Hello,

We sell toys under our own brand and want an eight-legged walking toy spider for next year's range: battery powered, remote controlled, for children of six and up. We plan on 100,000 a year. Our infrared handset (38 kHz) exists already, so you design only the spider. It should obey from ahead and from behind.

It has to walk forward and back and turn on the spot, on hard floors with joints up to 2 mm high. It should cover a metre in 15 seconds or less. Walking, it should stay within 260 mm wide, 210 mm long and 110 mm high, and weigh no more than 550 g with batteries. It runs at 6 V on ordinary AA cells, for 3 hours of walking.

The look matters: a dark metallic body, red-rimmed eyes that light up, a back that glows, front legs shaped as claws, and some sound. Children will want to pose the legs by hand, and the legs must then stay put when it walks. We also want a cord tied on, so that it can be led like a pet.

Children will hold a leg while the motor runs, and nothing may break when they do. Fingers must not reach the moving drive. The batteries must sit behind a door that needs a tool, with a screw that cannot get lost, and a cell put in backwards must do no harm. It has to pass EN 71-1 and EN 62115.

Our contract factory is a plastics moulder with hand assembly. Its presses mould one colour at a time, and the line cannot adjust or match parts, so each piece must simply go in and be right.

Regards,
Product manager, toys

## Design

**What the feet have to carry**

I plan on 450 g with cells. With four of eight feet down and an even share, each carries 0.45 × 9.81 / 4 = 1.1 N. The legs must lift as well as swing, because a foot that only swings drags the body back as far as it pushed it forward. Turning on the spot means that the two sides must run independently. Posing by hand means that each leg needs a joint the drive does not own. A held leg means that something must slip before a tooth breaks.

**Two motors, not sixteen**

A servo on each hip's lift and swing gives every gait, but sixteen at about 9 g weigh 144 g, need wires across moving hips, and have gears that a child would turn backwards when posing. One motor for all the legs cannot turn the toy on the spot. I take one 130-size motor for each side, 34 g for the pair. No wire enters a leg.

On each side four cranks stand in a row at 19 mm pitch, linked by idlers so that all turn the same way. Neighbours are half a turn apart, so two feet on each side are down while two are up.

**One crank, two motions**

A walking linkage in a vertical plane would need several links a leg and could not fold sideways. Instead each crank has an eccentric and a pin. The eccentric, with 1.3 mm throw, rocks a knuckle about a steel rod 14.8 mm away: asin(1.3/14.8) = 5° each way. The pin, at 5.1 mm radius, works in the fork of a 22.4 mm lever: asin(5.1/22.4) = 13° each way. The two motions are a quarter turn apart, so a foot goes back while down and forward while up.

With the legs fanned for walking, the feet rise and fall 3.5 to 5.9 mm about mid-height. Strides run from 13 mm at the rear to 25 mm at the second leg, because a leg that points backward moves its foot partly sideways. The mean is 19 mm, twice a turn.

**Reduction and torque**

At 10,000 rpm under load, three spur stages of 36:10, 40:10 and 42:10 give 60.5 to 1 and 165 rpm. Speed is 2 × 19 mm × 2.76 turns/s = 105 mm/s before slip.

The second and fourth legs turn about the rod with 1.1 N × (67.5 + 39.5) mm = 118 mN m. That puts 118/14.8 = 8 N on the eccentrics. Lifting takes 8 × 1.3 = 10 mN m and friction at their 5.3 mm radius, with a coefficient of 0.2, another 8. Swinging and gear losses bring the peak to an estimated 35 to 46 mN m. The motor gives 0.72 mN m at that speed, so 0.72 × 60.5 × 0.7 = 30 mN m steadily, and it slows briefly at the peaks, where it needs about 30 percent of its stall torque. A worm of the same ratio at 40 percent efficiency would give only 17 mN m.

The gears are module 0.5. The first pinion is brass, turned and hobbed; the rest are moulded, with acetal and nylon alternating so that unlike plastics meet.

**When a child holds a leg**

The last wheel runs free on its shaft and is pressed by a 10 N spring into a dog with face teeth. At 12.5 N, with the teeth lifted, and 4.9 mm mean radius, 45° flanks give 61 mN m; friction takes the slip to about 75, above the walking peak. At the hip that is 75/5.1 × 22.4 = 0.33 N m in mid-swing, and more near the ends.

The posing joint sits below the hip lever: twelve face teeth under a 50 N spring, one click every 30°. It must hold more than 0.33 N m, or a held leg would lose its place. The flanks alone give 50 N × 5.15 mm = 0.26 N m, so it depends on friction, which should bring it to about 0.55. Near the ends of the swing even that gives before the clutch, and a leg held there clicks out of its pose. The knee has one sprung click at the standing angle.

**Cells low, gears above**

Four AA cells lie side by side under the gear case. Stacked two by two they would raise the gear case, the hips and most of the mass by 14.6 mm over the same feet. The bay's door is 6.6 mm above the floor.

Ribs let only a cell's pip reach a plus contact, so a reversed cell leaves the circuit open. The door's M2.5 screw carries a retaining clip and runs in a brass insert. A slide switch cuts the supply.

**Keeping fingers out**

The yokes are 18.2 mm wide at 19 mm pitch, so side by side they close off the gears. A wall on the belly stands outside the cranks and forks. The levers pass just over it, between posts.

**Pieces and how they are made**

At 100,000 a year every plastic piece is injection moulded.
- The shells are ABS with walls of about 2 mm; back, head and chin are painted.
- One-colour presses make the red eye rims and the translucent back panel separate pieces, cemented in.
- The gear frame and side plates are acetal. One side-plate tool serves both sides, half a turn apart.
- Knuckles and hip levers are nylon, thighs ABS, shins and claws PVC.
- Axles and clutch shafts are cold headed. Crank axles and lift rods are hardened.
- Contacts are stamped and nickel plated.

The steel pivots that carry the robot have only 0.1 mm of play, since the leg multiplies play: 0.15 mm at the yoke is 0.15 × 67.5/14.8 = 0.7 mm at the second foot.

Motors, switch, 28 mm speaker, LEDs, receivers, dowels, screws, insert and clip are bought.

**Leads**

The board sits on the gear case. One receiver looks through the forehead and one on the board looks out through the back panel, which lamps on the board light from inside. Every lead to the board ends in a keyed plug. Two-pin plugs of one series would fit one another's sockets, so the battery's pins stand 2.5 mm apart, the motors' 2, those of the eyes and the forehead's receiver 1.5 and the speaker's 1.25. The right motor's plug is three pins wide and does not enter the left one's socket; the left motor's leads, about 40 mm long, do not reach the right one's, 50 mm away. The receiver's plug has three pins too. An eye's plug can be pushed into the receiver's socket, but the receiver's own plug then fits no socket that is left, so the line sees the mistake while the body is open. The eyes' plugs are alike and may change places. The head's leads pass through a notch in the neck, with slack to plug them in while the head lies in front of the open body.

**Order of assembly and service**

1. Contacts, insert and switch go into the belly.
2. The motors go into the frame. Clutches and gears follow, then side plates with their cranks already pinned, then drive gears, knuckles, rods and legs. The cranks are pinned in a jig with four pockets, each of which takes a crank's eccentric and pin one way only. The plate with its idlers is lowered onto them, and the axles are pressed in through the jig. One jig serves both sides.
3. The drive drops into the belly on two screws and the board goes on top.
4. Chin and head are plugged in, the back is screwed down, and chin and head are screwed over the neck.
5. Cells and door come last.

Every crank and idler axle stops on a shoulder, so the line sets no end play. Head, chin and then the back come off with screws; the welded knees do not open.

**Check against the brief**

- Width, 260 mm: met, about 230 with both second feet lifted, the cord aside.
- Length, 210 mm: met, 188.
- Height, 110 mm: met, 86 level and about 94 as the body rises and tips.
- Mass, 550 g: met on the 450 g estimate; to be weighed.
- A metre in 15 s: about 10 s worked out; slip to be tested.
- 2 mm joints: to be tested. The lowest foot lift is 3.5 mm from mid-height, less play.
- 3 hours at 6 V: to be tested. 0.5 A × 3 h = 1.5 Ah, about what alkaline cells give at that current down to 0.8 V each. That is 3.2 V, too little for the board's 3.3 V rail, so the current must first come down, through less friction or dimmer lamps.
- Forward, back and turning: met by two reversible motors.
- Handset from ahead and behind: two receivers planned, of which the board's is not in the model yet; range to be tested.
- Lit eyes, sound, claws and cord: met. The lamps for the glowing back are still to be drawn on the board. The body's paint is dark grey; its metallic grade has to be specified.
- Held leg and kept pose: to be tested, as both rest on friction and a held leg is pushed harder near the ends of its swing. Whether it may lose its pose there is for you to say. The strength of the gear teeth at 75/5.5 = 14 N and of the yokes at 75/1.3 = 58 N must be worked out first.
- Door, captive screw and reversed cells: met. The 4.5 mm clip cannot pass the door's 2.7 mm hole, and the ribs stand 1.7 mm off the wall, the contacts 1.1.
- Fingers, EN 71-1 and EN 62115: missed at the left claw, which can catch a finger against the head, and between neighbouring legs. The third and fourth close to 43° and 47°, where 19 × cos 45° = 13 mm, less some 10 mm of thigh, leaves a few millimetres. Neighbours set 30° apart further forward close to 13° and 17°, which leaves about 8 mm, still less than a finger. Folds, pitch or swing must change. The rest to be tested.
- Nothing to match on the line: met. Cranks meshed by eye could stand a tooth off, 360/22 = 16°, so the jig sets neighbours half a turn apart. The plugs of the motors and the speaker go into no socket but their own, and an eye's plug in the receiver's socket leaves a plug over.

Weak spots that stay open: unequal strides make the feet scrub against each other, and plain plastic bearings will wear and lower the body. Drag and wear have to be worked out for the hours of play you expect, which I ask you to name.

I do not accept the places that can catch a finger. Those between the legs need the change named above. The left claw passes the head with little more than 1 mm to spare, and a finger can be caught there. Before release the left claw must become the right one's mirror image, so that it too can walk with its thigh pointing outward, and both must be kept a finger's width off the head, at every swing and however they are posed, which costs some poses. That takes a stop in the claws' posing joints. Its place and its strength against a child's hand still have to be worked out, and so do the folds at which the mirrored claw clears the second leg. The model has neither the mirrored claw nor the finger's width yet.

design.py (build123d, millimetres) builds the pieces and their assembly, and ends with product, the parts list, where each made piece names the folder of its shop programs. Its other words: bodies: what moves as one, the first standing still; joins: how the copies of a body hold; joints: a tree, each at 0 in the pose drawn; stops: copies that meet at the end of a range; couples: gears, screws, belts and cables; followers: pushed along until they touch; springs: their two ends; cables: drawn only; order: each copy with the way it comes from, and how far; show: about six seconds of the product at work; set: formed after fitting; yearly: how many are made in a year; spec: the ratings, loads, sizes and flows of such a product; drives: what moves each axis; balances: it walks, flies, swims or balances. Part 1 of 3:

FILE: design.py
"""Eight-legged walking toy spider. It faces -y; its own left is +x; legs count 1 to 4 from the head."""

import functools
import math
from bisect import bisect
from itertools import accumulate

from build123d import *


# ---- General
DRAFT = 0.6  # on ribs, bosses and bores
SHELL_DRAFT = 1.5
WALL = 2
PLAY = 0.2  # on the diameter of a running fit
CLOSE_PLAY = 0.1  # on the diameter of the steel pivots that carry the robot: the legs multiply their play by five
GRIP = 0.04  # on the diameter of a press fit
CEMENT = 0.06  # on the diameter of a cemented seat
SCREW_D, PILOT, SCREW_HOLE, BOSS_D = 2.6, 2.1, 2.9, 5.5  # tapping screws
WELL_D = 5.8  # room for a screw's head and its driver

# ---- Body: y, half width, top, keel (the belly is cut flat at FLOOR_Z), fullness of the back
BODY = [(-46, 28.5, 68, 18, 4), (-32, 32, 73.5, 9, 4), (-14, 36.5, 78.5, 6, 4.4), (4, 40, 81, 4, 4.4), (22, 41.5, 82, 1, 4.2), (86, 40, 80, -2, 3.6)]
TAIL = (40, "dome")
BELLY_FULLNESS = 2.4
SEAM_Z, FLOOR_Z, NECK_Y, NECK_WALL = 49, 22, -45.5, 1.6
LIP, LIP_HIGH, LIP_GAP = 1.05, 0.95, 0.1
SHELL_SCREWS = [(26, 50.5, 73.5), (16, 70, 70)]  # x each side, y, top of the pilot
SHELL_BOSS_Z = 58
TONGUE_X, TONGUE_Y, TONGUE_W, TONGUE_TOP = 19, -53, 8, 55
NECK_SLOT_W, NECK_SLOT_Z = 12, 65.5  # for the head's leads
HIP_NOTCH_X, HIP_NOTCH_Y = 22, 38.4
GUARD_X, GUARD_Y, GUARD_TOP, GUARD_POST = (37.7, 39.4), (-30, 36.4), 33.7, (4, 37.6)  # wall under the hips, and width and top of its posts: they keep fingers out from between the forks
LEASH_HOLES, LEASH_HOLE_D = [(-33, 42), (-32.8, 47)], 2.4
FLUTE_W, FLUTE_DEEP = 2.2, 0.4  # moulded relief along the shoulders
FLUTES = [[(32.8, -5.5), (29.8, -16.5), (27.8, -28), (26.2, -41)], [(36, -8), (32.8, -19), (30.6, -29)], [(24.3, -30.5), (22.8, -37)],
          [(31.3, 23), (31, 14), (31.2, 7.5), (33, 4.8), (35.6, 4.5)], [(29.6, 55), (31.4, 45), (36.6, 20.5)], [(25, 61.5), (21, 64)], [(15, 73), (9, 76)]]

# ---- Back panel: a cap of a sphere with slanting ribs
PANEL_R, PANEL_Y, PANEL_TOP, PANEL_WALL = 150, 20, 80, 1.6
WINDOW = [(18, -38), (21.2, -24), (23.4, -10), (25.2, 4), (25.6, 17), (24.4, 30), (21, 43.5), (15.6, 54.5), (8.5, 60.6), (0, 62.5)]
LEDGE_W, LEDGE_HIGH, PANEL_FLANGE = 2.4, 1.3, 2.4
RIB_PITCH, RIB_HIGH, RIB_ANGLE = 2.8, 0.8, 41

# ---- Head: z, half width, face, back, y of the widest place, fullness of the face
HEAD_BACK = NECK_Y - 0.3
HEAD = [(SEAM_Z, 33.4, -101.6, HEAD_BACK, -82, 2.3), (58, 33, -100.4, -46, -82, 2.5), (67, 32.4, -97.6, -46.2, -81.5, 2.8), (75, 31, -93.8, -46.4, -80, 3),
        (81, 28.6, -89.6, -46.6, -78, 3.2), (84.4, 24.5, -85, -46.8, -75, 3.4), (86, 15, -78.5, -47.6, -70, 3.4)]
CHIN = [HEAD[0], (44, 32.4, -99.2, -46, -81, 2.3), (39, 30.4, -95, -46.3, -79, 2.4), (35, 27, -89.5, -47, -76, 2.6), (33, 21, -84, -48.2, -72, 2.8)]
BACK_FULLNESS, HEAD_TAPER = 10, 4.5
CROWN_LINE, CROWN_LINE_W, CROWN_LINE_DEEP = [(19.6, -44), (17.6, -54), (15.5, -61), (12.6, -66.8), (7.5, -71.3), (0, -73)], 2.4, 0.6
SMALL_EYES = [(24.5, 80.2, 2.6, 2.5, -81.5), (26.2, 72.6, 3, 2.6, -86.5)]  # x, z, half width, half height, y of the floor
SMALL_EYE_BLEND = 0.4
SENSOR_Z, SENSOR_Y, SENSOR_D, SENSOR_FLANGE = 82.4, -80, 3, (3.8, 1)
HEAD_LIP_Y = -86  # the lip stops short of the eyes
EYE_AT, EYE_TILT, CUP_YAW, CUP_PITCH = (16.2, -93.3, 60.3), 4, 12, 8  # the middle of the lamp cup's seat
EYE_A, EYE_B, EYE_DROOP = 13.6, 9.3, 1.8  # half axes of the red rim, which is widest below its middle
RIM_PROUD, RIM_SUNK, RIM_W, RIM_STEP = 0.9, 0.5, 2.5, 0.9
CUP_WALL, CUP_DEEP, CUP_SPIGOT, LENS_Z, LENS_T, MESH_PITCH = 1.2, 7, 1.2, -1, 1.3, 2.1
LED_D = 5
SPEAKER_Y, SPEAKER_D, SPEAKER_H, SPEAKER_RIM = -66, 28, 5, 2

# ---- Battery bay for four AA cells (IEC R6)
CELL_D, CELL_L, CELL_PITCH, CELL_Z, TROUGH_D = 14.3, 50.3, 14.6, 15.4, 14.8
BAY_W, BAY_L, BAY_Y, BAY_WALL, BAY_Z = 58.8, 57, 31, 1.8, 6.6
POLE_RIB, POLE_RIB_Z, POLE_GAP = 1.7, 11.5, 6.4  # only a cell's pip (5.5 across, 1 high) reaches a plus contact
MARK_L, MARK_W, MARK_Y = 5, 1.2, 15  # signs of polarity
DOOR_T, DOOR_TAB_W, DOOR_SCREW_Y, DOOR_EAR_Z, DOOR_SEAT_Z = 1.5, 8, -5.5, 8.9, 15.2
DOOR_SCREW_L, DOOR_SHANK, DOOR_GROOVE_D, DOOR_CLIP = 10, 6.2, 1.9, (4.5, 0.5)  # a DIN 6799 clip keeps the screw on the door, and lets it drop 4.2 out of a thread of 3.7
INSERT_D, INSERT_L = 3.5, 4  # the hole that the insert's maker asks for; its knurl, 0.4 larger, melts into it and is drawn at this size
CONTACT_T, CONTACT_W, CONTACT_BRIDGE, CONTACT_TAG, CONTACT_TOP, CONTACT_BARB, CONTACT_PLAY = 0.38, 9.6, 2.4, 2.6, 27, 0.25, 0.12
DIMPLE_D, DIMPLE_HIGH = 2.6, 0.7
CELL_SPRING_D, CELL_WIRE, CELL_COILS, CELL_FREE = 5.2, 0.5, 4, 9.2  # 4.4 N on the shortest cell (49.2), 6.4 N on the longest (50.5)
SWITCH_Y, SWITCH_L, SWITCH_W, SWITCH_H, SWITCH_TRAVEL = 69, 12.7, 6.9, 8, 4

# ---- Gear case. The two sides are the same pieces, half a turn apart.
CASE_X, CASE_Y, CASE_Z, CASE_R, CASE_WALL, PLATE_T = 17.5, 43.1, (28.6, 63.8), 3.8, 1.5, 1.8
PLATE_X = CASE_X + PLATE_T
CASE_SCREWS = [(-39.3, 32.4), (39.3, 32.4), (0, 60.2)]
CASE_PEGS, PEG_D = [(-24, 60.7), (24, 60.7)], 2
FOOT_Y, FOOT_Z, FOOT_PILOT, FOOT_SINK, PLATE_FOOT_W = 22, 25.1, 6.6, 1.1, 12
BOARD_SCREWS, BOARD_Z, BOARD_Y, BOARD, BOARD_CORNER = (-8, 22), 66.8, 12, (38, 50, 1.2), 2
# Side-entry sockets: x and y of the mouth on the board's edge, the way it faces, pins, JST series. Series and pins tell the plugs apart; only the eyes' are alike
SOCKETS = {"battery": (0, 37, 90, 2, "XH"), "left motor": (-19, 24, 180, 2, "PH"), "right motor": (19, 5, 0, 3, "PH"),
           "right eye": (-15, -13, 270, 2, "ZH"), "left eye": (-7.5, -13, 270, 2, "ZH"), "receiver": (7.5, -13, 270, 3, "ZH"), "speaker": (15.4, -13, 270, 2, "GH")}
SOCKET_PITCH, SOCKET_Z = {"XH": 2.5, "PH": 2, "ZH": 1.5, "GH": 1.25}, 70.3

# ---- Gears: 36/10 x 40/10 x 42/10 = 60.5 to 1
MODULE, PRESSURE_ANGLE, BACKLASH, PINION_SHIFT = 0.5, 20, 0.12, 0.2
PINION, FIRST, SECOND, CLUTCH, CRANK, IDLER = 10, 36, 40, 42, 22, 16
IDLER_ROOT_R = 0.2
SHAFT_D, PIN_D, AXLE_D, AXLE_TIP, AXLE_HEAD = 2, 2.5, 3, (2.4, 6), (4.4, 0.8)
PINION_BORE, PINION_LEAD, PINION_TIP_D, MOTOR_KNURL_D = SHAFT_D, 0.2, 6.1, 2.02
CRANK_Z, CRANK_R, CAM_D, CAM_THROW, CAM_CORE, CRANK_PIN_D = 34, 5.1, 10.6, 1.3, (5, 7.3), 2.6
HIP_PITCH = MODULE * (CRANK + IDLER)
CLUTCH_AT = Vector(0, CRANK_Z + HIP_PITCH / 2)  # y and z of each shaft
SECOND_AT = CLUTCH_AT + Vector(MODULE * (PINION + CLUTCH) / 2, 0).rotate(Axis.Z, 37)
FIRST_AT = SECOND_AT + Vector(MODULE * (PINION + SECOND) / 2, 0).rotate(Axis.Z, -16)
MOTOR_AT = FIRST_AT + Vector(MODULE * (PINION + FIRST) / 2, 0)
MOTOR_X, MOTOR_D, MOTOR_FLATS, MOTOR_L, MOTOR_BOSS, MOTOR_BELL, MOTOR_TAB = 7.7, 20.1, 15.1, 25, 6.1, (10, 2), 6.6  # 130 can
PINION_X, FIRST_X, SECOND_X = (11.4, 15.4), (9.2, 12.2, 14.2), (5.4, 9.6, 11.6)  # faces, from the middle outward
DOG_X, WHEEL_X, DOG_D, DOG_TEETH, DOG_HIGH = (3.1, 5.7), (5.7, 7.9, 9), 12, 12, 0.6
DRIVE_X, IDLER_X, CRANK_X = (19.6, 22.1, 24.6), (19.6, 21.9), (19.6, 22.4, 28.6, 33.4)
HUB_D, DRIVE_HUB_D, END_PLAY, COLLAR_X, COLLAR_D = 4.6, 5.2, 0.15, (16.5, 17.35), 4.6
SPRING_D, SPRING_WIRE, SPRING_COILS, SPRING_FREE = 4.2, 0.6, 7, 10  # 10 N, and 12.5 N with the teeth lifted: the greased clutch slips at 75 mN m
CLUTCH_SHAFT_X, DOWEL_L, DOWEL_X = (0.7, 23.7), 16, 1

# ---- Hips. Leg pieces stand over the hip's axis, +x outward.
HIP_X, LIFT_X, LIFT_Z = 53.5, 42, 43
KNUCKLE_D, KNUCKLE_L, LUG_W, LUG_D, TAIL_W, TAIL_T, BRIDGE_T = 10.4, 14.4, 4.2, 8.8, 8, 4, 3
ROD_CAP, ROD_CAP_SINK, ROD_L = (7, 3.6), 2.7, 71
YOKE_X, YOKE_T, YOKE_LAND, YOKE_FLARE, YOKE_BAR, YOKE_W, YOKE_R, YOKE_PLAY = 24.4, 3.3, 1, 6, 2.5, 18.2, 6.5, 0.15
LIFT_STOP_X, LIFT_STOP_Z, LIFT_STOP_W = 27.5, 48.8, 17  # takes a pull on the leg off the yoke
HIP_D, EYE_Z, CAP_D, CAP_Z = 12.5, (39.7, 47.2), 9.4, (46.1, 48)
JOURNAL_D, STEM_D, STEM_FLATS, STEM_Z, KEY_Z, HIP_PLAY = 7, 5.1, 5.2, 27.6, 36.6, 0.075
CLICKS, CLICK_R, CLICK_HIGH, CLICK_CREST = 12, (4.3, 6), 0.4, 0.4  # face teeth between lever and thigh
HIP_SPRING_D, HIP_WIRE, HIP_COILS, HIP_FITTED, HIP_FREE = 8, 1.1, 2, 6.2, 8.8  # 50 N in a click, 60 N between two: a leg gives at 0.55 N m, the clutch at 0.33 N m on the hip
HIP_SCREW_L, HIP_SCREW_FLANGE = 10, (8, 0.7)
LEVER_Z, ARM_Z, ARM_W = (36.4, EYE_Z[0] - HIP_PLAY), (34.6, 37.4), 6
THIGH_EYE_Z = (26.6, LEVER_Z[0] - CLICK_HIGH)
LEVER_L, FORK_Z, FORK_W, FORK_GAP = 22.4, (28.6, 39.4), 7.1, 2.95
SWING = math.degrees(math.asin(CRANK_R / LEVER_L))  # 13 degrees each way
LIFT = math.degrees(math.asin(CAM_THROW / (LIFT_X - YOKE_X - YOKE_T + YOKE_LAND / 2)))  # 5 degrees each way

# ---- Legs
KNEE_R, KNEE_Z, KNEE_D, KNEE_W, KNEE_SLOT = 41.2, 70, 11.6, 13.6, 5.2
KNEE_PIN_D, KNEE_HEAD, KNEE_STEM, KNEE_HUB_D, KNEE_HEEL = 4, (8.6, 1.3), (2, 5), 8.2, (0, -7.8)
DIRECTOR_R, DIRECTOR_W, DIRECTOR_HIGH = 1.35, 0.6, 0.4  # energy director on the end of the knee's pin
KNEE_RIB_HIGH, KNEE_RIB_CREST = 0.3, 0.9  # a rib on the shin clicks into the thigh at the standing angle
KNEE_SPRING_D, KNEE_WIRE, KNEE_COILS, KNEE_FITTED, KNEE_FREE = 6.1, 0.9, 2, 5.2, 7  # 36 N in the click, which holds 0.25 N m; 43 N and 0.08 N m out of it
THIGH_ROOT, THIGH_RISE = (2, 0, 35), 41.8
THIGH = [(0, -5.4, 3, 3.9), (8, -6.8, 2.2, 4.2), (18, -7.6, 2.4, 4.8), (30, -7, 4.2, 5.4), (41, -5.2, 5.2, 5.3), (47, -4.8, 6, 5.6), (52, -4.2, 5.6, 5.3)]  # along, under, over, half width
THIGH_POCKET = [(9, 37.5, 4), (15, 44, 4.8), (22, 53, 5.6), (29, 61.5, 5.8), (34.6, 67.5, 5.4)]  # x, roof, width
HOOD = [(-9, -7, -3, 2.5), (-6, -5.5, 2, 4.2), (-3, -4.5, 5.4, 5), (0, -4.5, 6.4, 5.2), (3, -3.6, 6.6, 5.2), (6, -1.2, 6.4, 5)]  # from the knee: x, bottom, top, half width
# From the knee: depth, inner face, outer face, half width
SHIN = [(2, 6.5, 10.3, 5.4), (12, 7, 11.3, 5), (22, 6.8, 12, 4.4), (27, 6.4, 12.1, 3.9)]  # ends in a cuff, which the thin foot comes out of
FOOT = [(24, 7.4, 11.4, 3), (32, 7, 11, 2.8), (44, 6.8, 10.6, 2.4), (56, 7.6, 10.8, 2), (64, 10, 13, 1.8), (KNEE_Z, 13.4, 16, 1.4)]
BLUNT_TOP, POINTED_TOP = [(-7.5, 6.1, 8.4, 4.4), (-3.5, 6.2, 9.6, 5.2)], [(-11.5, 6, 8.2, 1.8), (-9.5, 6.1, 9, 3.6), (-4, 6.1, 9.8, 5.2)]
POINT_RIB = [(-11, 5.7, 7.2, 0.6), (-9.5, 5.3, 7.4, 0.8), (-7.4, 5.2, 7.6, 0.9)]
SHIN_KEEL, KEEL_BEVEL = [(2.5, -17), (7.5, -26), (9.5, -26), (8.6, 2.8)], 1.2
# The claw sweeps sideways: depth, inner face, outer face, half width, middle, crest
CLAW = [(-12, 7, 8.8, 2, -5, -5), (-10, 7.4, 10.2, 5, -4.4, -3.8), (-3, 9.2, 13, 7.4, -1.2, 0), (6, 11.8, 15.8, 7.4, 2.6, 0), (16, 13.8, 17.8, 6.4, 6.6, 6),
        (30, 15.3, 19.1, 4.9, 11.7, 11.7), (44, 16.2, 19.6, 3.6, 17.2, 17.2), (56, 17, 20, 2.8, 23.6, 23.6), (64, 17.8, 20.6, 2.3, 30.2, 30.2), (KNEE_Z, 19, 21.4, 1.8, 36, 36)]
CLAW_KEEL = [(6, 0, 13.5, 2.2, 0, 0), (16, 1.5, 15.8, 2.1, 6, 6), (24, 5, 16.6, 2, 9.5, 9.5), (30, 11.5, 17.4, 1.7, 11.7, 11.7), (35, 16.6, 18, 1.4, 13.6, 13.6)]
CLAW_WEB = [(5, -7.8), (13, -3), (10.5, 2.8)]

# ---- Pose, set by hand: fold of each thigh on its lever (0 in line with it, positive toward the tail) and bend of each knee (positive outward)
SIDES = {-1: "right", 1: "left"}
LEGS = [(s, k) for s in SIDES for k in range(4)]
TUCK = -25.8
FOLD = {-1: [-73, -30, 67, 55], 1: [-90, 51, 30, 78]}
BEND = {-1: [0, 0, TUCK, TUCK], 1: [10, TUCK, TUCK, TUCK]}
# For walking each leg stands in a click. Both claws sweep 30 degrees to the left, so their tips stand alike, 60 degrees ahead
WALKING_FOLD = {-1: [-30, 0, 30, 60], 1: [-90, 0, 30, 60]}

ALONG_Y = Plane((0, 0, 0), (0, 1, 0), (0, 0, 1))
DOWNWARD = Plane((0, 0, 0), (0, 0, -1), (0, 1, 0))


# ======== Lofted skins


def section(x, y0, y1, z0, z1, n, mid, slope, side):
    """The outline across X at x: y0 to y1 wide at height mid, z0 to z1 high. n: 2 an ellipse, 3 full, 6 nearly square; (above, below) if they differ. Both halves lean in from mid by slope, the draft."""
    y, half, edges = (y0 + y1) / 2, (y1 - y0) / 2, []
    for high, power in zip((z1 - mid, z0 - mid), n if isinstance(n, tuple) else (n, n)):
        if abs(high) < 1e-6:
            edges.append(Edge.make_line((x, y1, mid), (x, y0, mid)))
            continue
        lean = min(slope * abs(high), 0.6 * half)
        turns = [k * math.pi / 400 for k in range(401)]
        rise = [abs(math.sin(t)) ** (2 / power) if 0 < k < 400 else 0 for k, t in enumerate(turns)]
        fine = [Vector(x, y + (half - lean * r) * math.copysign(abs(math.cos(t)) ** (2 / power), math.cos(t)), mid + high * r) for t, r in zip(turns, rise)]
        run = [0, *accumulate((b - a).length for a, b in zip(fine, fine[1:]))]
        spots = [(bisect(run, s := run[-1] * k / 12) - 1, s) for k in range(1, 12)]
        points = [fine[0], *(fine[i] + (fine[i + 1] - fine[i]) * ((s - run[i]) / (run[i + 1] - run[i])) for i, s in spots), fine[-1]]
        ways = [Vector(0, -lean, way * high).normalized() * (run[-1] / 12) for way in (1, -1)]
        edges.append(Edge.make_spline(points, ways, parameters=list(range(13)), scale=False))
    return Wire([edges[side < 0], Edge.make_line((x, y0, mid), (x, y1, mid))] if side else edges)


def rounded(s, depth, how):
    """Rows that close the end s over depth: a "dome", a barrel about "y" or "z" (which narrows at its tip, for draft), or "flat" with an edge of that radius."""
    x, y0, y1, z0, z1, n, mid = s
    y, out = (y0 + y1) / 2, []
    for f in (0.12, 0.2, 0.3, 0.4, 0.5, 0.6, 0.7, 0.8, 0.87, 0.93, 0.97, 0.99, 1):
        fy, fz = {"dome": (f, f), "y": (1, f), "z": (f, 1 - (1 - f) ** 4 * 1.3), "flat": (1, 1)}[how]
        edge = abs(depth) * (1 - f) * (how == "flat")
        out.append((x + depth * (1 - math.sqrt(1 - f * f)), y + (y0 - y) * fy + edge, y + (y1 - y) * fy - edge, mid + (z0 - mid) * fz + edge, mid + (z1 - mid) * fz - edge, n, mid))
    return out


def even(rows):
    """Rows at even steps, on curves that pass through the given ones and never overshoot them: a loft through uneven sections bulges."""
    flat = [(*r[:5], *(r[5] if isinstance(r[5], tuple) else (r[5], r[5])), r[6]) for r in rows]
    steps = [math.hypot(b[0] - a[0], max(abs(v - u) for u, v in zip(a[1:5], b[1:5]))) for a, b in zip(flat, flat[1:])]
    rates = [[(v - u) / h for u, v in zip(a, b)] for a, b, h in zip(flat, flat[1:], steps)]
    slopes = [rates[0], *([2 * p * q / (p + q) if p * q > 0 else 0 for p, q in zip(a, b)] for a, b in zip(rates, rates[1:])), rates[-1]]
    out, count = [], min(max(round(sum(steps) / 15), 20), 40)
    for i in range(count):
        s, k = i * sum(steps) / (count - 1), 0
        while k < len(steps) - 1 and s > steps[k]:
            s, k = s - steps[k], k + 1
        t, h = s / steps[k], steps[k]
        r = [(1 + 2 * t) * (1 - t) ** 2 * a + t * (1 - t) ** 2 * h * p + t * t * (3 - 2 * t) * b + t * t * (t - 1) * h * q for a, b, p, q in zip(flat[k], flat[k + 1], slopes[k], slopes[k + 1])]
        out.append((*r[:5], (r[5], r[6]), r[7]))
    return out


def laid(rows, wall, start, end, past):
    rows = [(*r[:5], r[5] if len(r) > 5 else 2.5, r[6] if len(r) > 6 else (r[3] + r[4]) / 2) for r in rows]
    if wall:
        slope = lambda k, i: (rows[min(k + 1, len(rows) - 1)][i] - rows[max(k - 1, 0)][i]) / (rows[min(k + 1, len(rows) - 1)][0] - rows[max(k - 1, 0)][0])
        rows = [(r[0], *(r[i] + wall * math.hypot(1, slope(k, i)) * (1 if i % 2 else -1) for i in range(1, 5)), *r[5:]) for k, r in enumerate(rows)]
    for way, how in ((1, start), (-1, end)):
        first, rest = (rows[0], rows[1:]) if way > 0 else (rows[-1], rows[-2::-1])
        first = (first[0] + way * (wall if how else -past * bool(wall)), *first[1:])
        rows = ((rounded(first, way * max(how[0] - wall, 1), how[1]) if how else [first]) + rest)[::way]
    return even(rows)


def body(rows, wall=0.0, start=None, end=None, side=0, past=1.0, draft=1.5, at=Plane.XY):
    """A smooth solid along X through rows (x, y0, y1, z0, z1, n, mid); n and mid may be left off; mid = z0 (a flat bottom) is for solid bodies with square or dome ends only.
    start, end: (depth, "dome", "y", "z" or "flat") closes that end inside the first or last x, round or with an edge radius, and the next row lies further in than depth; None cuts it square and leaves it open.
    With wall: the room inside, which runs past an open end. side: 1 or -1 gives only what lies above or below mid; a room then reaches 1 past it, so that a half shell is the one less the other. at: where X, Y and Z lie."""
    rows = [(*r[:6], r[6] - side * bool(wall)) for r in laid(rows, wall, start, end, past)]
    near = [(rows[max(k - 1, 0)], rows[min(k + 1, len(rows) - 1)]) for k in range(len(rows))]
    steep = [min(math.hypot(1, max(abs(b[1] - a[1]), abs(b[2] - a[2])) / (b[0] - a[0])), 4) for a, b in near]
    return Solid.make_loft([at * section(*r, math.tan(math.radians(draft)) * s, side) for r, s in zip(rows, steep)])


@functools.cache
def body_skin(side, wall=0.0):
    """The back (side 1) or the belly (side -1), or with wall the room in it."""
    rows = [(y, -half, half, keel, top, (full, BELLY_FULLNESS), SEAM_Z) for y, half, top, keel, full in BODY]
    return body(rows, wall, end=TAIL, side=side, draft=SHELL_DRAFT, at=ALONG_Y)


def head_plan(z, half, face, back, widest, fullness, inset=0.0):
    """The head's outline at height z: a blunt face, flanks that narrow toward the neck and a flat back."""
    edges = []
    for n, length, taper in ((BACK_FULLNESS, back - widest - inset, HEAD_TAPER), (fullness, face - widest + inset, 0)):
        rays = [(math.cos(k * math.pi / 24), math.sin(k * math.pi / 24)) for k in range(25)]
        unit = [(c / (r := (abs(c) ** n + abs(s) ** n) ** (1 / n)), abs(s) / r) for c, s in rays]
        points = [Vector((half - inset - taper * v**1.6) * u, widest + v * length, z) for u, v in unit]
        edges.append(Edge.make_spline(points, [Vector(0, way * length * math.pi / 24, 0) for way in (1, -1)], parameters=list(range(25)), scale=False))
    return Wire(edges)


@functools.cache
def head_skin(side, wall=0.0):
    """The head (side 1) or the chin (side -1), or with wall the room in it, which reaches 1 past the seam."""
    rows = HEAD if side > 0 else CHIN
    start, high = SEAM_Z - side * bool(wall), rows[-1][0] - SEAM_Z
    rows = even([(start + (z - SEAM_Z) * (rows[-1][0] - side * wall - start) / high, -half, half, face, back, n, widest) for z, half, face, back, widest, n in rows])
    return Solid.make_loft([head_plan(z, half, face, back, widest, n[0], wall) for z, _, half, face, back, n, widest in rows])


def limb(rows, fullness, at):
    """A limb through rows (along, from, to, half width[, middle, crest]), drafted to both sides of its crest."""
    rows = [(*row, 0, 0)[:6] for row in rows]
    return body([(x, a, b, middle - half, middle + half, fullness, crest) for x, a, b, half, middle, crest in rows], at=at)


# ======== Drafted features


def lean(length, draft=DRAFT):
    return abs(length) * math.tan(math.radians(draft))


def cone(start, end, d, draft=DRAFT):
    """A boss or hole of diameter d at start that narrows toward end; a negative draft widens it."""
    way = Vector(end) - Vector(start)
    at = Plane(start, z_dir=way)
    return Solid.make_cone(d / 2, d / 2 - lean(way.length, draft), way.length, at) if draft else Solid.make_cylinder(d / 2, way.length, at)


def pad(x, y, z, draft=DRAFT, at=Plane.XY):
    """A block over the ranges x and y at z[0] that narrows toward z[1]."""
    steps = [(z[0], 0), (z[1], lean(z[1] - z[0], draft))]
    return Solid.make_loft([at * Wire.make_polygon([(x[0] + s, y[0] + s, h), (x[1] - s, y[0] + s, h), (x[1] - s, y[1] - s, h), (x[0] + s, y[1] - s, h)]) for h, s in steps], True)


def span(middle, width):
    return middle - width / 2, middle + width / 2


def above(z):
    return pad((-150, 150), (-150, 150), (z, z + 150), 0)


def below(z):
    return pad((-150, 150), (-150, 150), (z, z - 150), 0)


def before(y, side):
    """All in front of a wall at y that leans back from the seam."""
    return pad((-150, 150), (-150, y), (SEAM_Z - side * 2, SEAM_Z + side * 60), -DRAFT)


def upright(face, z0, z1):
    return Solid.extrude(face.translate((0, 0, z0)), (0, 0, z1 - z0))


def oval(a, b, z):
    return Wire(Edge.make_ellipse(a, b, Plane.XY.offset(z)))


def eye_outline(inset, z):
    """Two half ellipses, inset from the eye's rim."""
    halves = [Edge.make_ellipse(EYE_A - inset, EYE_B + way * EYE_DROOP - inset, start_angle=90 - 90 * way, end_angle=270 - 90 * way) for way in (1, -1)]
    return Wire(halves).translate((0, -EYE_DROOP, z))


def ovals(*steps):
    """A solid through outlines of the eye (inset, z)."""
    return Solid.make_loft([eye_outline(*step) for step in steps], True)


def both_sides(points):
    """A line that ends on the middle plane, continued down the other side."""
    return [*points, *((-x, y) for x, y in points[-2::-1])]


def beside(line, distance, count):
    """Points at that distance to the right of a line."""
    return [line @ (k / count) + (line % (k / count)).cross(Vector(0, 0, 1)) * distance for k in range(count + 1)]


def stroke(points, width):
    """A band with round ends along a curve through points."""
    line = Edge.make_spline([Vector(p) for p in points])
    right, left = (beside(line, way * width / 2, 4 * len(points)) for way in (1, -1))
    ends = [Edge.make_three_point_arc(right[k], line @ t + line % t * way * width / 2, left[k]) for k, t, way in ((0, 0, -1), (-1, 1, 1))]
    return Face(Wire([Edge.make_spline(right), Edge.make_spline(left), *ends]))


def window(grow):
    """The back window's outline, grown all round."""
    first, *points, last = beside(Edge.make_spline([Vector(p) for p in both_sides(WINDOW)]), grow, 30)
    points = [first - (0, grow), *points, last - (0, grow)]
    return Face(Wire([Edge.make_spline(points), Edge.make_line(points[-1], points[0])]))


def dome(rise):
    """The sphere that the panel is a cap of, raised by rise."""
    return Solid.make_sphere(PANEL_R + rise, Plane((0, PANEL_Y, PANEL_TOP - PANEL_R), (0, 0, -1), (0, 1, 0)))


def eye_place(s, yaw=0, pitch=0):
    """x along the eye's long axis, z toward the front."""
    return Pos(s * EYE_AT[0], *EYE_AT[1:]) * Rot(0, 0, s * yaw) * Rot(90 - pitch, 0, 0) * Rot(0, 0, s * EYE_TILT)


def cup_place(s):
    return eye_place(s, CUP_YAW, CUP_PITCH)


def teeth(count, shift=0.0):
    """An involute spur gear's outline, with a tooth on +x."""
    alpha, pitch = math.radians(PRESSURE_ANGLE), MODULE * count / 2
    base, root = pitch * math.cos(alpha), pitch - MODULE * (1.25 - shift)
    tip = PINION_TIP_D / 2 if count == PINION else pitch + MODULE * (1 + shift)
    involute = lambda r: math.tan(a := math.acos(min(base / r, 1))) - a
    half = lambda r: (math.pi / 2 + 2 * shift * math.tan(alpha) - BACKLASH / MODULE / 2) / count + involute(pitch) - involute(r)
    spot = lambda k, way, r: Vector(r, 0).rotate(Axis.Z, 360 * k / count + way * math.degrees(half(r)))
    low, edges = max(base, root) if base > root + 0.1 else root, []
    for k in range(count):
        for way in (-1, 1):
            edges.append(Edge.make_three_point_arc(*(spot(k, way, r) for r in (low, (low + tip) / 2, tip))))
            if low > root:
                edges.append(Edge.make_line(spot(k, way, root), spot(k, way, low)))
        edges += [Edge.make_line(spot(k, -1, tip), spot(k, 1, tip)), Edge.make_line(spot(k, 1, root), spot(k + 1, -1, root))]
    return Face(Wire(edges))


def led_in(d, z0, z1, lead=0.3):
    """A bore along z with a lead-in at each end."""
    corners = [(0, z0), (d / 2 + lead, z0), (d / 2, z0 + lead), (d / 2, z1 - lead), (d / 2 + lead, z1), (0, z1)]
    return Solid.revolve(Face(Wire.make_polygon([(r, 0, z) for r, z in corners])), 360, Axis.Z)


def ridge(r0, r1, z, high, crest):
    """A tooth along x that stands on z, with flanks of 45 degrees; it hangs down if high is negative."""
    foot = crest / 2 + abs(high)
    return Solid.extrude(Face(Wire.make_polygon([(r0, -foot, z), (r0, foot, z), (r0, crest / 2, z + high), (r0, -crest / 2, z + high)])), (r1 - r0, 0, 0))


def all_round(tooth, count):
    return [tooth.rotate(Axis.Z, 360 * k / count) for k in range(count)]


# ======== Shells


def tongue(x, z0, z1):
    """An ear on the neck that reaches into the head."""
    return pad(span(x, TONGUE_W), (TONGUE_Y - TONGUE_W / 2, NECK_Y + 1), (z0, z1))


def neck_slot():
    return pad(span(0, NECK_SLOT_W), span(NECK_Y, 8), (SEAM_Z - 2, NECK_SLOT_Z), SHELL_DRAFT)


def make_abdomen():
    skin, inner = body_skin(1), body_skin(1, WALL / 2)
    flutes = [upright(stroke([(s * x, y) for x, y in line], FLUTE_W), SEAM_Z + 12, 90) for line in FLUTES for s in SIDES]
    with BuildPart() as shell:
        add(skin - before(NECK_Y, 1))
        add(body_skin(1, WALL) - before(NECK_Y + NECK_WALL, 1), mode=Mode.SUBTRACT)
        add((body_skin(1, LIP - LIP_GAP) & below(SEAM_Z + LIP_HIGH + 0.2)) - before(NECK_Y + NECK_WALL + 0.5, 1), mode=Mode.SUBTRACT)  # rebate
        add(Compound(flutes) - skin.translate((0, 0, -FLUTE_DEEP)), mode=Mode.SUBTRACT)
        add((upright(window(LEDGE_W + 1.4), SEAM_Z + 5, 90) & inner) - dome(-1))  # collar that carries the ledge
        add(upright(window(LEDGE_W), SEAM_Z + 5, 90) - dome(LEDGE_HIGH), mode=Mode.SUBTRACT)
        add(upright(window(PANEL_FLANGE + 0.3), SEAM_Z + 5, 90) & dome(0), mode=Mode.SUBTRACT)  # seat of the panel
        add(upright(window(0), SEAM_Z + 5, 90), mode=Mode.SUBTRACT)
        for s in SIDES:
            for x, y, top in SHELL_SCREWS:
                add(cone((s * x, y, SHELL_BOSS_Z), (s * x, y, 85), BOSS_D - 0.4, -DRAFT) & inner)
                add(cone((s * x, y, SHELL_BOSS_Z), (s * x, y, top), PILOT + 0.1), mode=Mode.SUBTRACT)
            add(tongue(s * TONGUE_X, SEAM_Z, SEAM_Z + WALL))
            add(cone((s * TONGUE_X, TONGUE_Y, SEAM_Z + WALL), (s * TONGUE_X, TONGUE_Y, TONGUE_TOP), BOSS_D + 0.5))
            add(cone((s * TONGUE_X, TONGUE_Y, SEAM_Z), (s * TONGUE_X, TONGUE_Y, TONGUE_TOP), SCREW_HOLE + 0.1), mode=Mode.SUBTRACT)
        add(neck_slot(), mode=Mode.SUBTRACT)
    return shell.part


def make_panel():
    centre = Vector(0, PANEL_Y, PANEL_TOP - PANEL_R)
    across = Plane(Pos(centre) * Rot(0, 0, 90 + RIB_ANGLE) * Rot(90 - 25, 0, 0))
    spot = lambda rib, rise: ((PANEL_R + rise) * math.sin(rib * RIB_PITCH / PANEL_R), (PANEL_R + rise) * math.cos(rib * RIB_PITCH / PANEL_R))
    with BuildPart() as ribs:
        with BuildSketch(across):
            with BuildLine():
                for k in range(-22, 22):
                    ThreePointArc(spot(k, 0.1), spot(k + 0.5, RIB_HIGH), spot(k + 1, 0.1))
                Line(spot(22, 0.1), spot(22, -0.8))
                ThreePointArc(spot(22, -0.8), spot(0, -0.8), spot(-22, -0.8))
                Line(spot(-22, -0.8), spot(-22, 0.1))
            make_face()
        revolve(axis=Axis(centre, across.x_dir), revolution_arc=50)
    with BuildPart() as panel:
        add((upright(window(PANEL_FLANGE), SEAM_Z, 90) & dome(-0.05)) - dome(-PANEL_WALL))
        add(ribs.part & upright(window(-0.15), SEAM_Z, 90))
    return panel.part


BAY_ENDS = span(BAY_Y, BAY_L)
CELL_X = [(k - 1.5) * CELL_PITCH for k in range(4)]
TAGS = [CELL_X[0], CELL_X[-1]]  # plus and minus, at the rear: only these two contacts reach into the body
DOOR_TOP = BAY_Z + DOOR_T
DOOR_SLOT_Z = (DOOR_TOP - 0.5, DOOR_TOP + 0.7)


def plus_end(k):
    """The wall, front (0) or rear (1), at the plus pole of cell k."""
    return 1 - k % 2


def off_wall(end, near, far):
    """The range of y between these distances from the bay's front (0) or rear (1) wall."""
    return sorted(BAY_ENDS[end] + (1 - 2 * end) * distance for distance in (near, far))


def hip_notch(s):
    return pad(span(s * (HIP_NOTCH_X + 20), 40), span(0, 2 * HIP_NOTCH_Y), (FLOOR_Z + WALL + 0.2, SEAM_Z + 5), -DRAFT)


def make_belly():
    inside, sill = FLOOR_Z + WALL, FLOOR_Z + WALL + 0.2
    bay = span(0, BAY_W), BAY_ENDS
    with BuildPart() as belly:
        add((body_skin(-1) & above(FLOOR_Z)) - before(NECK_Y, -1))
        add((body_skin(1, LIP) & below(SEAM_Z + LIP_HIGH) & above(SEAM_Z - 0.5)) - before(-HIP_NOTCH_Y - 3, 1))  # lip
        add((body_skin(-1, WALL) & above(inside)) - before(NECK_Y + NECK_WALL, -1), mode=Mode.SUBTRACT)
        add([hip_notch(s) for s in SIDES], mode=Mode.SUBTRACT)
        # Guards round the cranks and forks; the levers pass over them, between posts
        for s in SIDES:
            wall = sorted(s * x for x in GUARD_X)
            add(pad(sorted((s * HIP_NOTCH_X, s * GUARD_X[1])), GUARD_Y, (sill, FLOOR_Z), 30))
            add(pad(wall, GUARD_Y, (sill, GUARD_TOP)))
            add([pad(wall, span(y, GUARD_POST[0] + 0.3), (sill, GUARD_POST[1])) for y, _ in IDLERS])
        add(pad(span(0, 2 * GUARD_X[0]), GUARD_Y, (inside, sill), 0), mode=Mode.SUBTRACT)
        # Battery bay: its front wall stops at the door, which slides back into two slots
        add(pad(span(0, BAY_W + 2 * BAY_WALL + 0.8), span(BAY_Y, BAY_L + 2 * BAY_WALL + 0.8), (FLOOR_Z + 1, BAY_Z)))
        add(pad(*bay, (FLOOR_Z, BAY_Z - 1), -DRAFT), mode=Mode.SUBTRACT)
        add(pad(span(0, BAY_W + 0.4), span(BAY_ENDS[0], 8), (DOOR_TOP, BAY_Z - 1), -DRAFT), mode=Mode.SUBTRACT)
        for s in SIDES:
            add(pad(span(s * CELL_PITCH, DOOR_TAB_W + 0.6), span(BAY_ENDS[1] + 1, 4), DOOR_SLOT_Z, 0), mode=Mode.SUBTRACT)
        # Each cell lies in a trough. Each contact stands in a groove behind two ribs, which keep a reversed cell off the plus contact
        add([pad(span(0, BAY_W + 1), off_wall(end, -0.8, POLE_RIB), (FLOOR_Z, POLE_RIB_Z)) for end in (0, 1)])
        for k, x in enumerate(CELL_X):
            add(cone((x, BAY_ENDS[0] + POLE_RIB, CELL_Z), (x, BAY_ENDS[1] - POLE_RIB, CELL_Z), TROUGH_D, 0), mode=Mode.SUBTRACT)
            for end in (0, 1):
                plus, y, down = end == plus_end(k), BAY_Y + (2 * end - 1) * MARK_Y, (FLOOR_Z, POLE_RIB_Z - 1)
                add(pad(span(x, CONTACT_W + 2 * CONTACT_BARB - 0.1), off_wall(end, 0, CONTACT_T + CONTACT_PLAY), down, -DRAFT), mode=Mode.SUBTRACT)
                add(pad(span(x, POLE_GAP), off_wall(end, CONTACT_T, POLE_RIB + 1), down, -DRAFT), mode=Mode.SUBTRACT)
                bars = [(MARK_L, MARK_W), (MARK_W, MARK_L)][:1 + plus]
                add([pad(span(x, a), span(y, b), (FLOOR_Z, CELL_Z + TROUGH_D / 2 + 0.2), 0) for a, b in bars], mode=Mode.SUBTRACT)
        add([pad(span(x, CONTACT_TAG + PLAY), off_wall(1, 0, CONTACT_T + CONTACT_PLAY), (FLOOR_Z, inside + 1), 0) for x in TAGS], mode=Mode.SUBTRACT)
        # Post for the door's knurled M2.5 insert
        seat = DOOR_SEAT_Z
        add(cone((0, DOOR_SCREW_Y, seat), (0, DOOR_SCREW_Y, FLOOR_Z + 1), 2 * INSERT_D, -DRAFT))
        add(cone((0, DOOR_SCREW_Y, seat), (0, DOOR_SCREW_Y, seat + INSERT_L + 2), INSERT_D, 0), mode=Mode.SUBTRACT)
        add(cone((0, DOOR_SCREW_Y, seat + INSERT_L + 2), (0, DOOR_SCREW_Y, inside + 1), INSERT_D + 0.4, -DRAFT), mode=Mode.SUBTRACT)
        for s in SIDES:
            # Seats of the gear case's feet
            add(cone((0, s * FOOT_Y, inside), (0, s * FOOT_Y, FOOT_Z + 1.5), BOSS_D + 2.8))
            add(cone((0, s * FOOT_Y, FOOT_Z), (0, s * FOOT_Y, FOOT_Z + 2), BOSS_D + PLAY, -10), mode=Mode.SUBTRACT)
            add(cone((0, s * FOOT_Y, FOOT_Z), (0, s * FOOT_Y, FLOOR_Z), SCREW_HOLE, 0), mode=Mode.SUBTRACT)
            add(cone((0, s * FOOT_Y, FLOOR_Z + FOOT_SINK), (0, s * FOOT_Y, FLOOR_Z), WELL_D - 0.4, 0), mode=Mode.SUBTRACT)
            for y in (-HIP_PITCH, HIP_PITCH):  # the legs' load would spread the side plates' feet
                add(pad(span(s * (PLATE_X + 1.2), 2.2), span(y, PLATE_FOOT_W), (inside, inside + 2.5), 10))
            for x, y, _ in SHELL_SCREWS:
                add(cone((s * x, y, SHELL_BOSS_Z), (s * x, y, inside - 1), WELL_D + 2.4, -DRAFT))
                add(cone((s * x, y, SHELL_BOSS_Z - WALL), (s * x, y, FLOOR_Z), WELL_D - 0.4, -DRAFT), mode=Mode.SUBTRACT)
                add(cone((s * x, y, SHELL_BOSS_Z), (s * x, y, SHELL_BOSS_Z - WALL), SCREW_HOLE, 0), mode=Mode.SUBTRACT)
            add(tongue(s * TONGUE_X, SEAM_Z, SEAM_Z - WALL))
            add(cone((s * TONGUE_X, TONGUE_Y, SEAM_Z), (s * TONGUE_X, TONGUE_Y, SEAM_Z - WALL), SCREW_HOLE, 0), mode=Mode.SUBTRACT)
        # Pocket and slot of the switch
        add(pad(span(0, SWITCH_L + 2.8), span(SWITCH_Y, SWITCH_W + 2.8), (inside, inside + 5)))
        add(pad(span(0, SWITCH_L + 0.1), span(SWITCH_Y, SWITCH_W + 0.1), (inside, inside + 6), -DRAFT), mode=Mode.SUBTRACT)
        add(pad(span(0, SWITCH_TRAVEL + 5), span(SWITCH_Y, 4), (inside, FLOOR_Z), 0), mode=Mode.SUBTRACT)
        for x, y in LEASH_HOLES:
            add(cone((x, y, inside + 1), (x, y, FLOOR_Z), LEASH_HOLE_D, 0), mode=Mode.SUBTRACT)
    return belly.part


def make_door():
    front, rear, ear = BAY_ENDS[0] - BAY_WALL - 0.6, BAY_ENDS[1] - 0.1, DOOR_EAR_Z + DOOR_T
    with BuildPart() as door:
        add(pad(span(0, BAY_W - 0.1), (front, rear), (DOOR_TOP, BAY_Z)))
        for s in SIDES:
            add(pad(span(s * CELL_PITCH, DOOR_TAB_W), (rear - 2, rear + 2), (DOOR_SLOT_Z[0] + 0.1, DOOR_SLOT_Z[1] - 0.1), 0))
        # The ear steps up, so that the screw's head clears the floor
        add(pad(span(0, 9), (front - DOOR_T, front + 0.1), (BAY_Z, ear)))
        add(pad(span(0, 8.8), (DOOR_SCREW_Y - 4.4, front - 0.5), (DOOR_EAR_Z, ear)))
        # Pocket of the captive screw, open in front for its clip
        add(pad(span(0, 8), (DOOR_SCREW_Y - 3.5, DOOR_SCREW_Y + 4), (ear, DOOR_SEAT_Z)))
        add(pad(span(0, DOOR_CLIP[0] + 0.5), (DOOR_SCREW_Y - 5, DOOR_SCREW_Y + DOOR_CLIP[0] / 2 + 0.25), (ear, DOOR_SEAT_Z), -DRAFT), mode=Mode.SUBTRACT)
        add(cone((0, DOOR_SCREW_Y, DOOR_EAR_Z), (0, DOOR_SCREW_Y, ear), 2.7, 0), mode=Mode.SUBTRACT)
    return door.part


def tongue_notch(s, z):
    return pad(span(s * TONGUE_X, TONGUE_W + 0.6), (HEAD_BACK - 5, HEAD_BACK + 1), (SEAM_Z + (SEAM_Z - z), z))


def small_eye(s, x, z, a, b, floor, length=20):
    """An oval pocket beside the forehead, drawn toward the front."""
    at = Plane((s * x, floor, z), (1, 0, 0), (0, -1, 0))
    return Solid.make_loft([at * oval(a, b, 0), at * oval(a + lean(length), b + lean(length), length)], True)


def head_lip(inset, z0, z1):
    return upright(Face(head_plan(0, *HEAD[0][1:], inset)), z0, z1)


def opening(head, near):
    """The edge of the opening in the face that lies nearest a point."""
    face = head.faces().sort_by_distance((0, HEAD[1][2], HEAD[1][0]))[0]
    return face.inner_wires().sort_by_distance(near)[0].edges()


def make_head():
    skin, inner = head_skin(1), head_skin(1, WALL / 2)
    with BuildPart() as head:
        add(skin)
        add(head_skin(1, WALL), mode=Mode.SUBTRACT)
        add(head_lip(LIP - LIP_GAP, SEAM_Z - 1, SEAM_Z + LIP_HIGH + 0.1) - before(HEAD_LIP_Y - 0.5, 1), mode=Mode.SUBTRACT)  # rebate
        add(upright(stroke(both_sides(CROWN_LINE), CROWN_LINE_W), HEAD[-3][0] + 1, 90) - skin.translate((0, -0.05, -CROWN_LINE_DEEP)), mode=Mode.SUBTRACT)
        # The receiver goes in from behind, with its lead on, until its flange meets the holder
        add(pad(span(0, SENSOR_D + 2.6), (-92, SENSOR_Y), (SENSOR_Z - 2.8, 90), -DRAFT) & inner)
        add(pad(span(0, SENSOR_FLANGE[0] + 0.4), (SENSOR_Y, SENSOR_Y + 7), (SENSOR_Z + SENSOR_FLANGE[0] / 2 + 0.1, SENSOR_Z - 3), 0), mode=Mode.SUBTRACT)
        add(cone((0, SENSOR_Y, SENSOR_Z), (0, -95, SENSOR_Z), SENSOR_D + CEMENT, -DRAFT), mode=Mode.SUBTRACT)
        for s in SIDES:
            for x, z, a, b, floor in SMALL_EYES:
                add(pad(span(s * x, 2 * a + 2.6), (-100, floor + 1.3), (z - b - 1.4, 90), -DRAFT) & inner)
            for x, z, a, b, floor in SMALL_EYES:
                add(small_eye(s, x, z, a, b, floor), mode=Mode.SUBTRACT)
                fillet(opening(head, (s * x, floor - 6, z)), SMALL_EYE_BLEND)
            add(eye_place(s) * ovals((-0.1, -6), (-0.3, 12)) - skin.translate((0, RIM_SUNK, 0)), mode=Mode.SUBTRACT)  # seat of the rim
            fillet(opening(head, eye_place(s).position), 0.2)
            add(eye_place(s) * ovals((RIM_STEP + 0.1, -9), (RIM_STEP - 0.15, 12)), mode=Mode.SUBTRACT)
            add(cone((s * TONGUE_X, TONGUE_Y, TONGUE_TOP), (s * TONGUE_X, TONGUE_Y, 90), BOSS_D - 0.5, -DRAFT) & inner)
            add(cone((s * TONGUE_X, TONGUE_Y, TONGUE_TOP), (s * TONGUE_X, TONGUE_Y, TONGUE_TOP + 23), PILOT + 0.1, 0.5), mode=Mode.SUBTRACT)
            add(tongue_notch(s, SEAM_Z + WALL + 0.2), mode=Mode.SUBTRACT)
        add(neck_slot(), mode=Mode.SUBTRACT)
    return head.part


SPEAKER_Z = CHIN[-1][0] + WALL + 1


def make_chin():
    bottom, inner = CHIN[-1][0], head_skin(-1, WALL / 2)
    with BuildPart() as chin:
        add(head_skin(-1))
        add(head_lip(LIP, SEAM_Z - 0.5, SEAM_Z + LIP_HIGH) - before(HEAD_LIP_Y, 1))
        add(head_skin(-1, WALL), mode=Mode.SUBTRACT)
        # The speaker lies on a step in a ring, over the grille
        add(cone((0, SPEAKER_Y, bottom + 1), (0, SPEAKER_Y, SPEAKER_Z + 1.5), SPEAKER_D + 2.6))
        add(cone((0, SPEAKER_Y, SPEAKER_Z), (0, SPEAKER_Y, SPEAKER_Z + 2), SPEAKER_D + PLAY, -5), mode=Mode.SUBTRACT)
        add(cone((0, SPEAKER_Y, bottom + WALL - 0.1), (0, SPEAKER_Y, SPEAKER_Z), SPEAKER_D - 2 * SPEAKER_RIM, 0), mode=Mode.SUBTRACT)
        with BuildSketch(Plane.XY.offset(bottom)), Locations((0, SPEAKER_Y)):
            Circle(1.5)
            for radius, count in ((4.8, 6), (9.6, 14)):
                with PolarLocations(radius, count):
                    Circle(1.5)
        extrude(amount=WALL + 0.5, mode=Mode.SUBTRACT)
        for s in SIDES:
            x, top = s * TONGUE_X, SEAM_Z - WALL
            add(cone((x, TONGUE_Y, top), (x, TONGUE_Y, bottom), WELL_D + 2.4, -DRAFT) & inner)
            add(cone((x, TONGUE_Y, top - WALL), (x, TONGUE_Y, bottom - 1), WELL_D - 0.2, -DRAFT), mode=Mode.SUBTRACT)
            add(cone((x, TONGUE_Y, top + 1), (x, TONGUE_Y, top - WALL), SCREW_HOLE, 0), mode=Mode.SUBTRACT)
            add(tongue_notch(s, top - 0.2) - cone((x, TONGUE_Y, top), (x, TONGUE_Y, bottom), WELL_D + 2.5, 0), mode=Mode.SUBTRACT)
    return chin.part


# ======== Eyes

CUP_INSET = RIM_W + 0.5  # of the cup's spigot
LENS_INSET = CUP_INSET + 1
LED_Z = LENS_Z - 9


def make_left_eye_rim():
    """Its flange follows the face; its tube ends on the slanting seat of the cup."""
    skin, at = head_skin(1), eye_place(1)
    with BuildPart() as rim:
        add((at * ovals((-0.05, -6), (0.15, 12)) & skin.translate((0, -RIM_PROUD, 0))) - skin.translate((0, RIM_SUNK, 0)))
        add(at * ovals((RIM_STEP + 0.15, -6), (RIM_STEP - 0.05, 12)) & skin.translate((0, 0.2, 0)) & cup_place(1) * above(0))
        add(at * ovals((RIM_W + 0.25, -6), (RIM_W - 0.15, 12)), mode=Mode.SUBTRACT)
        front = rim.faces().filter_by(lambda face: face.normal_at().Y < -0.5).sort_by(SortBy.AREA)[-1]
        fillet(front.edges(), 0.5)
    return rim.part


def make_right_eye_rim():
    with BuildPart() as rim:
        add(mirror(make_left_eye_rim(), Plane.YZ, mode=Mode.PRIVATE))
    return rim.part

def make_lamp_cup():
    with BuildPart() as cup:
        add(ovals((CUP_INSET, 0), (CUP_INSET + 0.1, CUP_SPIGOT)))
        add(ovals((RIM_STEP + 0.9, 0), (RIM_STEP + 1, -1), (CUP_INSET + 0.2, LENS_Z - 1.2), (LENS_INSET + 0.2, -CUP_DEEP - CUP_WALL)))
        add(ovals((LENS_INSET - 0.15, CUP_SPIGOT), (LENS_INSET, LENS_Z + LENS_T), (LENS_INSET, LENS_Z)), mode=Mode.SUBTRACT)
        add(ovals((LENS_INSET + 0.5, LENS_Z), (LENS_INSET + 1.3, -CUP_DEEP)), mode=Mode.SUBTRACT)
        add(cone((0, 0, -CUP_DEEP - 0.5), (0, 0, LED_Z + 1), LED_D + 2.6))  # socket of the LED
        add(cone((0, 0, -CUP_DEEP), (0, 0, LED_Z), LED_D + CEMENT, 0), mode=Mode.SUBTRACT)
    return cup.part


def make_eye_lens():
    outline, field = Face(eye_outline(LENS_INSET + CEMENT / 2, 0)), Face(eye_outline(LENS_INSET + 1.1, 0))
    with BuildPart() as lens:
        extrude(outline, LENS_T, (0, 0, 1))
        studs = [(i * MESH_PITCH, j * MESH_PITCH) for i in range(-4, 5) for j in (-1.5, -0.5, 0.5, 1.5)]
        add([pad(span(x, 1.6), span(y, 1.6), (LENS_T, LENS_T + 0.5), 35) for x, y in studs if field.is_inside((x, y, 0))])  # mesh
    return lens.part


# ======== Gear case


def case_outline(inset=0.0):
    with BuildSketch(Plane.YZ) as outline, Locations((0, sum(CASE_Z) / 2)):
        RectangleRounded(2 * (CASE_Y - inset), CASE_Z[1] - CASE_Z[0] - 2 * inset, CASE_R - inset)
    return outline.sketch.face()


def motor_outline(s, x, grow):
    """The can of the motor that drives side s, grown all round, at x on that side."""
    with BuildSketch(Plane.YZ.offset(s * x)) as outline, Locations((s * MOTOR_AT.X, MOTOR_AT.Y)):
        Circle(MOTOR_D / 2 + grow)
        Rectangle(MOTOR_FLATS + 2 * grow, 2 * MOTOR_D, mode=Mode.INTERSECT)
    return outline.sketch.face()


def across(s, place, x0, x1, d, draft=DRAFT):
    """A boss or hole along x on side s."""
    y, z = tuple(place)[:2]
    return cone((s * x0, s * y, z), (s * x1, s * y, z), d, draft)


WEB_X, CUP_T = 0.8, 1.3


def make_frame():
    with BuildPart() as frame:
        for s in SIDES:
            extrude(case_outline(-0.1), CASE_X, (s, 0, 0), taper=DRAFT)
            add(Solid.make_loft([case_outline(CASE_WALL + 0.05).outer_wire().translate((s * WEB_X, 0, 0)), case_outline(CASE_WALL - 0.15).outer_wire().translate((s * CASE_X, 0, 0))], True), mode=Mode.SUBTRACT)
        for s in SIDES:
            add(Solid.make_loft([motor_outline(s, x, grow).outer_wire() for x, grow in ((0, CUP_T + 0.2), (MOTOR_X + CUP_T, CUP_T + 0.1))], True))
            add(across(s, CLUTCH_AT, 0, DOG_X[0] - END_PLAY, BOSS_D))
            add(across(s, SECOND_AT, 0, SECOND_X[0] - END_PLAY, HUB_D))
            add(across(s, FIRST_AT, 0, FIRST_X[0] - END_PLAY, HUB_D + 1.4))
            add([across(s, place, CASE_X, 0, BOSS_D - 0.3, -DRAFT) for place in CASE_SCREWS])
            add([across(s, place, CASE_X, 0, PEG_D + 2.4, -DRAFT) for place in CASE_PEGS])
            add(cone((0, s * FOOT_Y, FOOT_Z), (0, s * FOOT_Y, FOOT_Z + FOOT_PILOT + 1.2), BOSS_D, 0))
        add([cone((0, y, BOARD_Z), (0, y, BOARD_Z - 8.7), BOSS_D, 0) for y in BOARD_SCREWS])
        for s in SIDES:
            add(Solid.make_loft([motor_outline(s, x, grow).outer_wire() for x, grow in ((MOTOR_X, 0.05), (-CASE_X, 0.32))], True), mode=Mode.SUBTRACT)
            add(across(s, MOTOR_AT, MOTOR_X, MOTOR_X + CUP_T, MOTOR_BOSS + 0.15, 0), mode=Mode.SUBTRACT)
            add(across(s, CLUTCH_AT, CLUTCH_SHAFT_X[0] - 0.1, DOG_X[0], SHAFT_D + PLAY, 0), mode=Mode.SUBTRACT)  # its floor backs the shaft when the drive gear is pressed on
            add([across(s, place, DOWEL_X, FIRST_X[0], SHAFT_D - GRIP / 2, 0) for place in (FIRST_AT, SECOND_AT)], mode=Mode.SUBTRACT)
            add([across(s, place, CASE_X, WEB_X, PILOT + 0.1) for place in CASE_SCREWS], mode=Mode.SUBTRACT)
            add([across(s, place, CASE_X, WEB_X, PEG_D + PLAY) for place in CASE_PEGS], mode=Mode.SUBTRACT)
            add(cone((0, s * FOOT_Y, FOOT_Z), (0, s * FOOT_Y, FOOT_Z + FOOT_PILOT), PILOT, 0), mode=Mode.SUBTRACT)
        add([cone((0, y, BOARD_Z), (0, y, BOARD_Z - 7.5), PILOT, 0) for y in BOARD_SCREWS], mode=Mode.SUBTRACT)
    return frame.part


CRANKS = [((k - 1.5) * HIP_PITCH, CRANK_Z) for k in range(4)]
IDLERS = [((k - 1) * HIP_PITCH, CRANK_Z) for k in range(3)]
AXLE_SEAT_X, AXLE_X = 13.5, CRANK_X[0] - END_PLAY
LUG_Z = (LIFT_Z - 0.2, SEAM_Z - 0.6)
GUSSET_X, GUSSET_T, PLATE_RIB_X, PLATE_RIB_Z = 33, 1.8, 14.7, (30.6, 57.5)
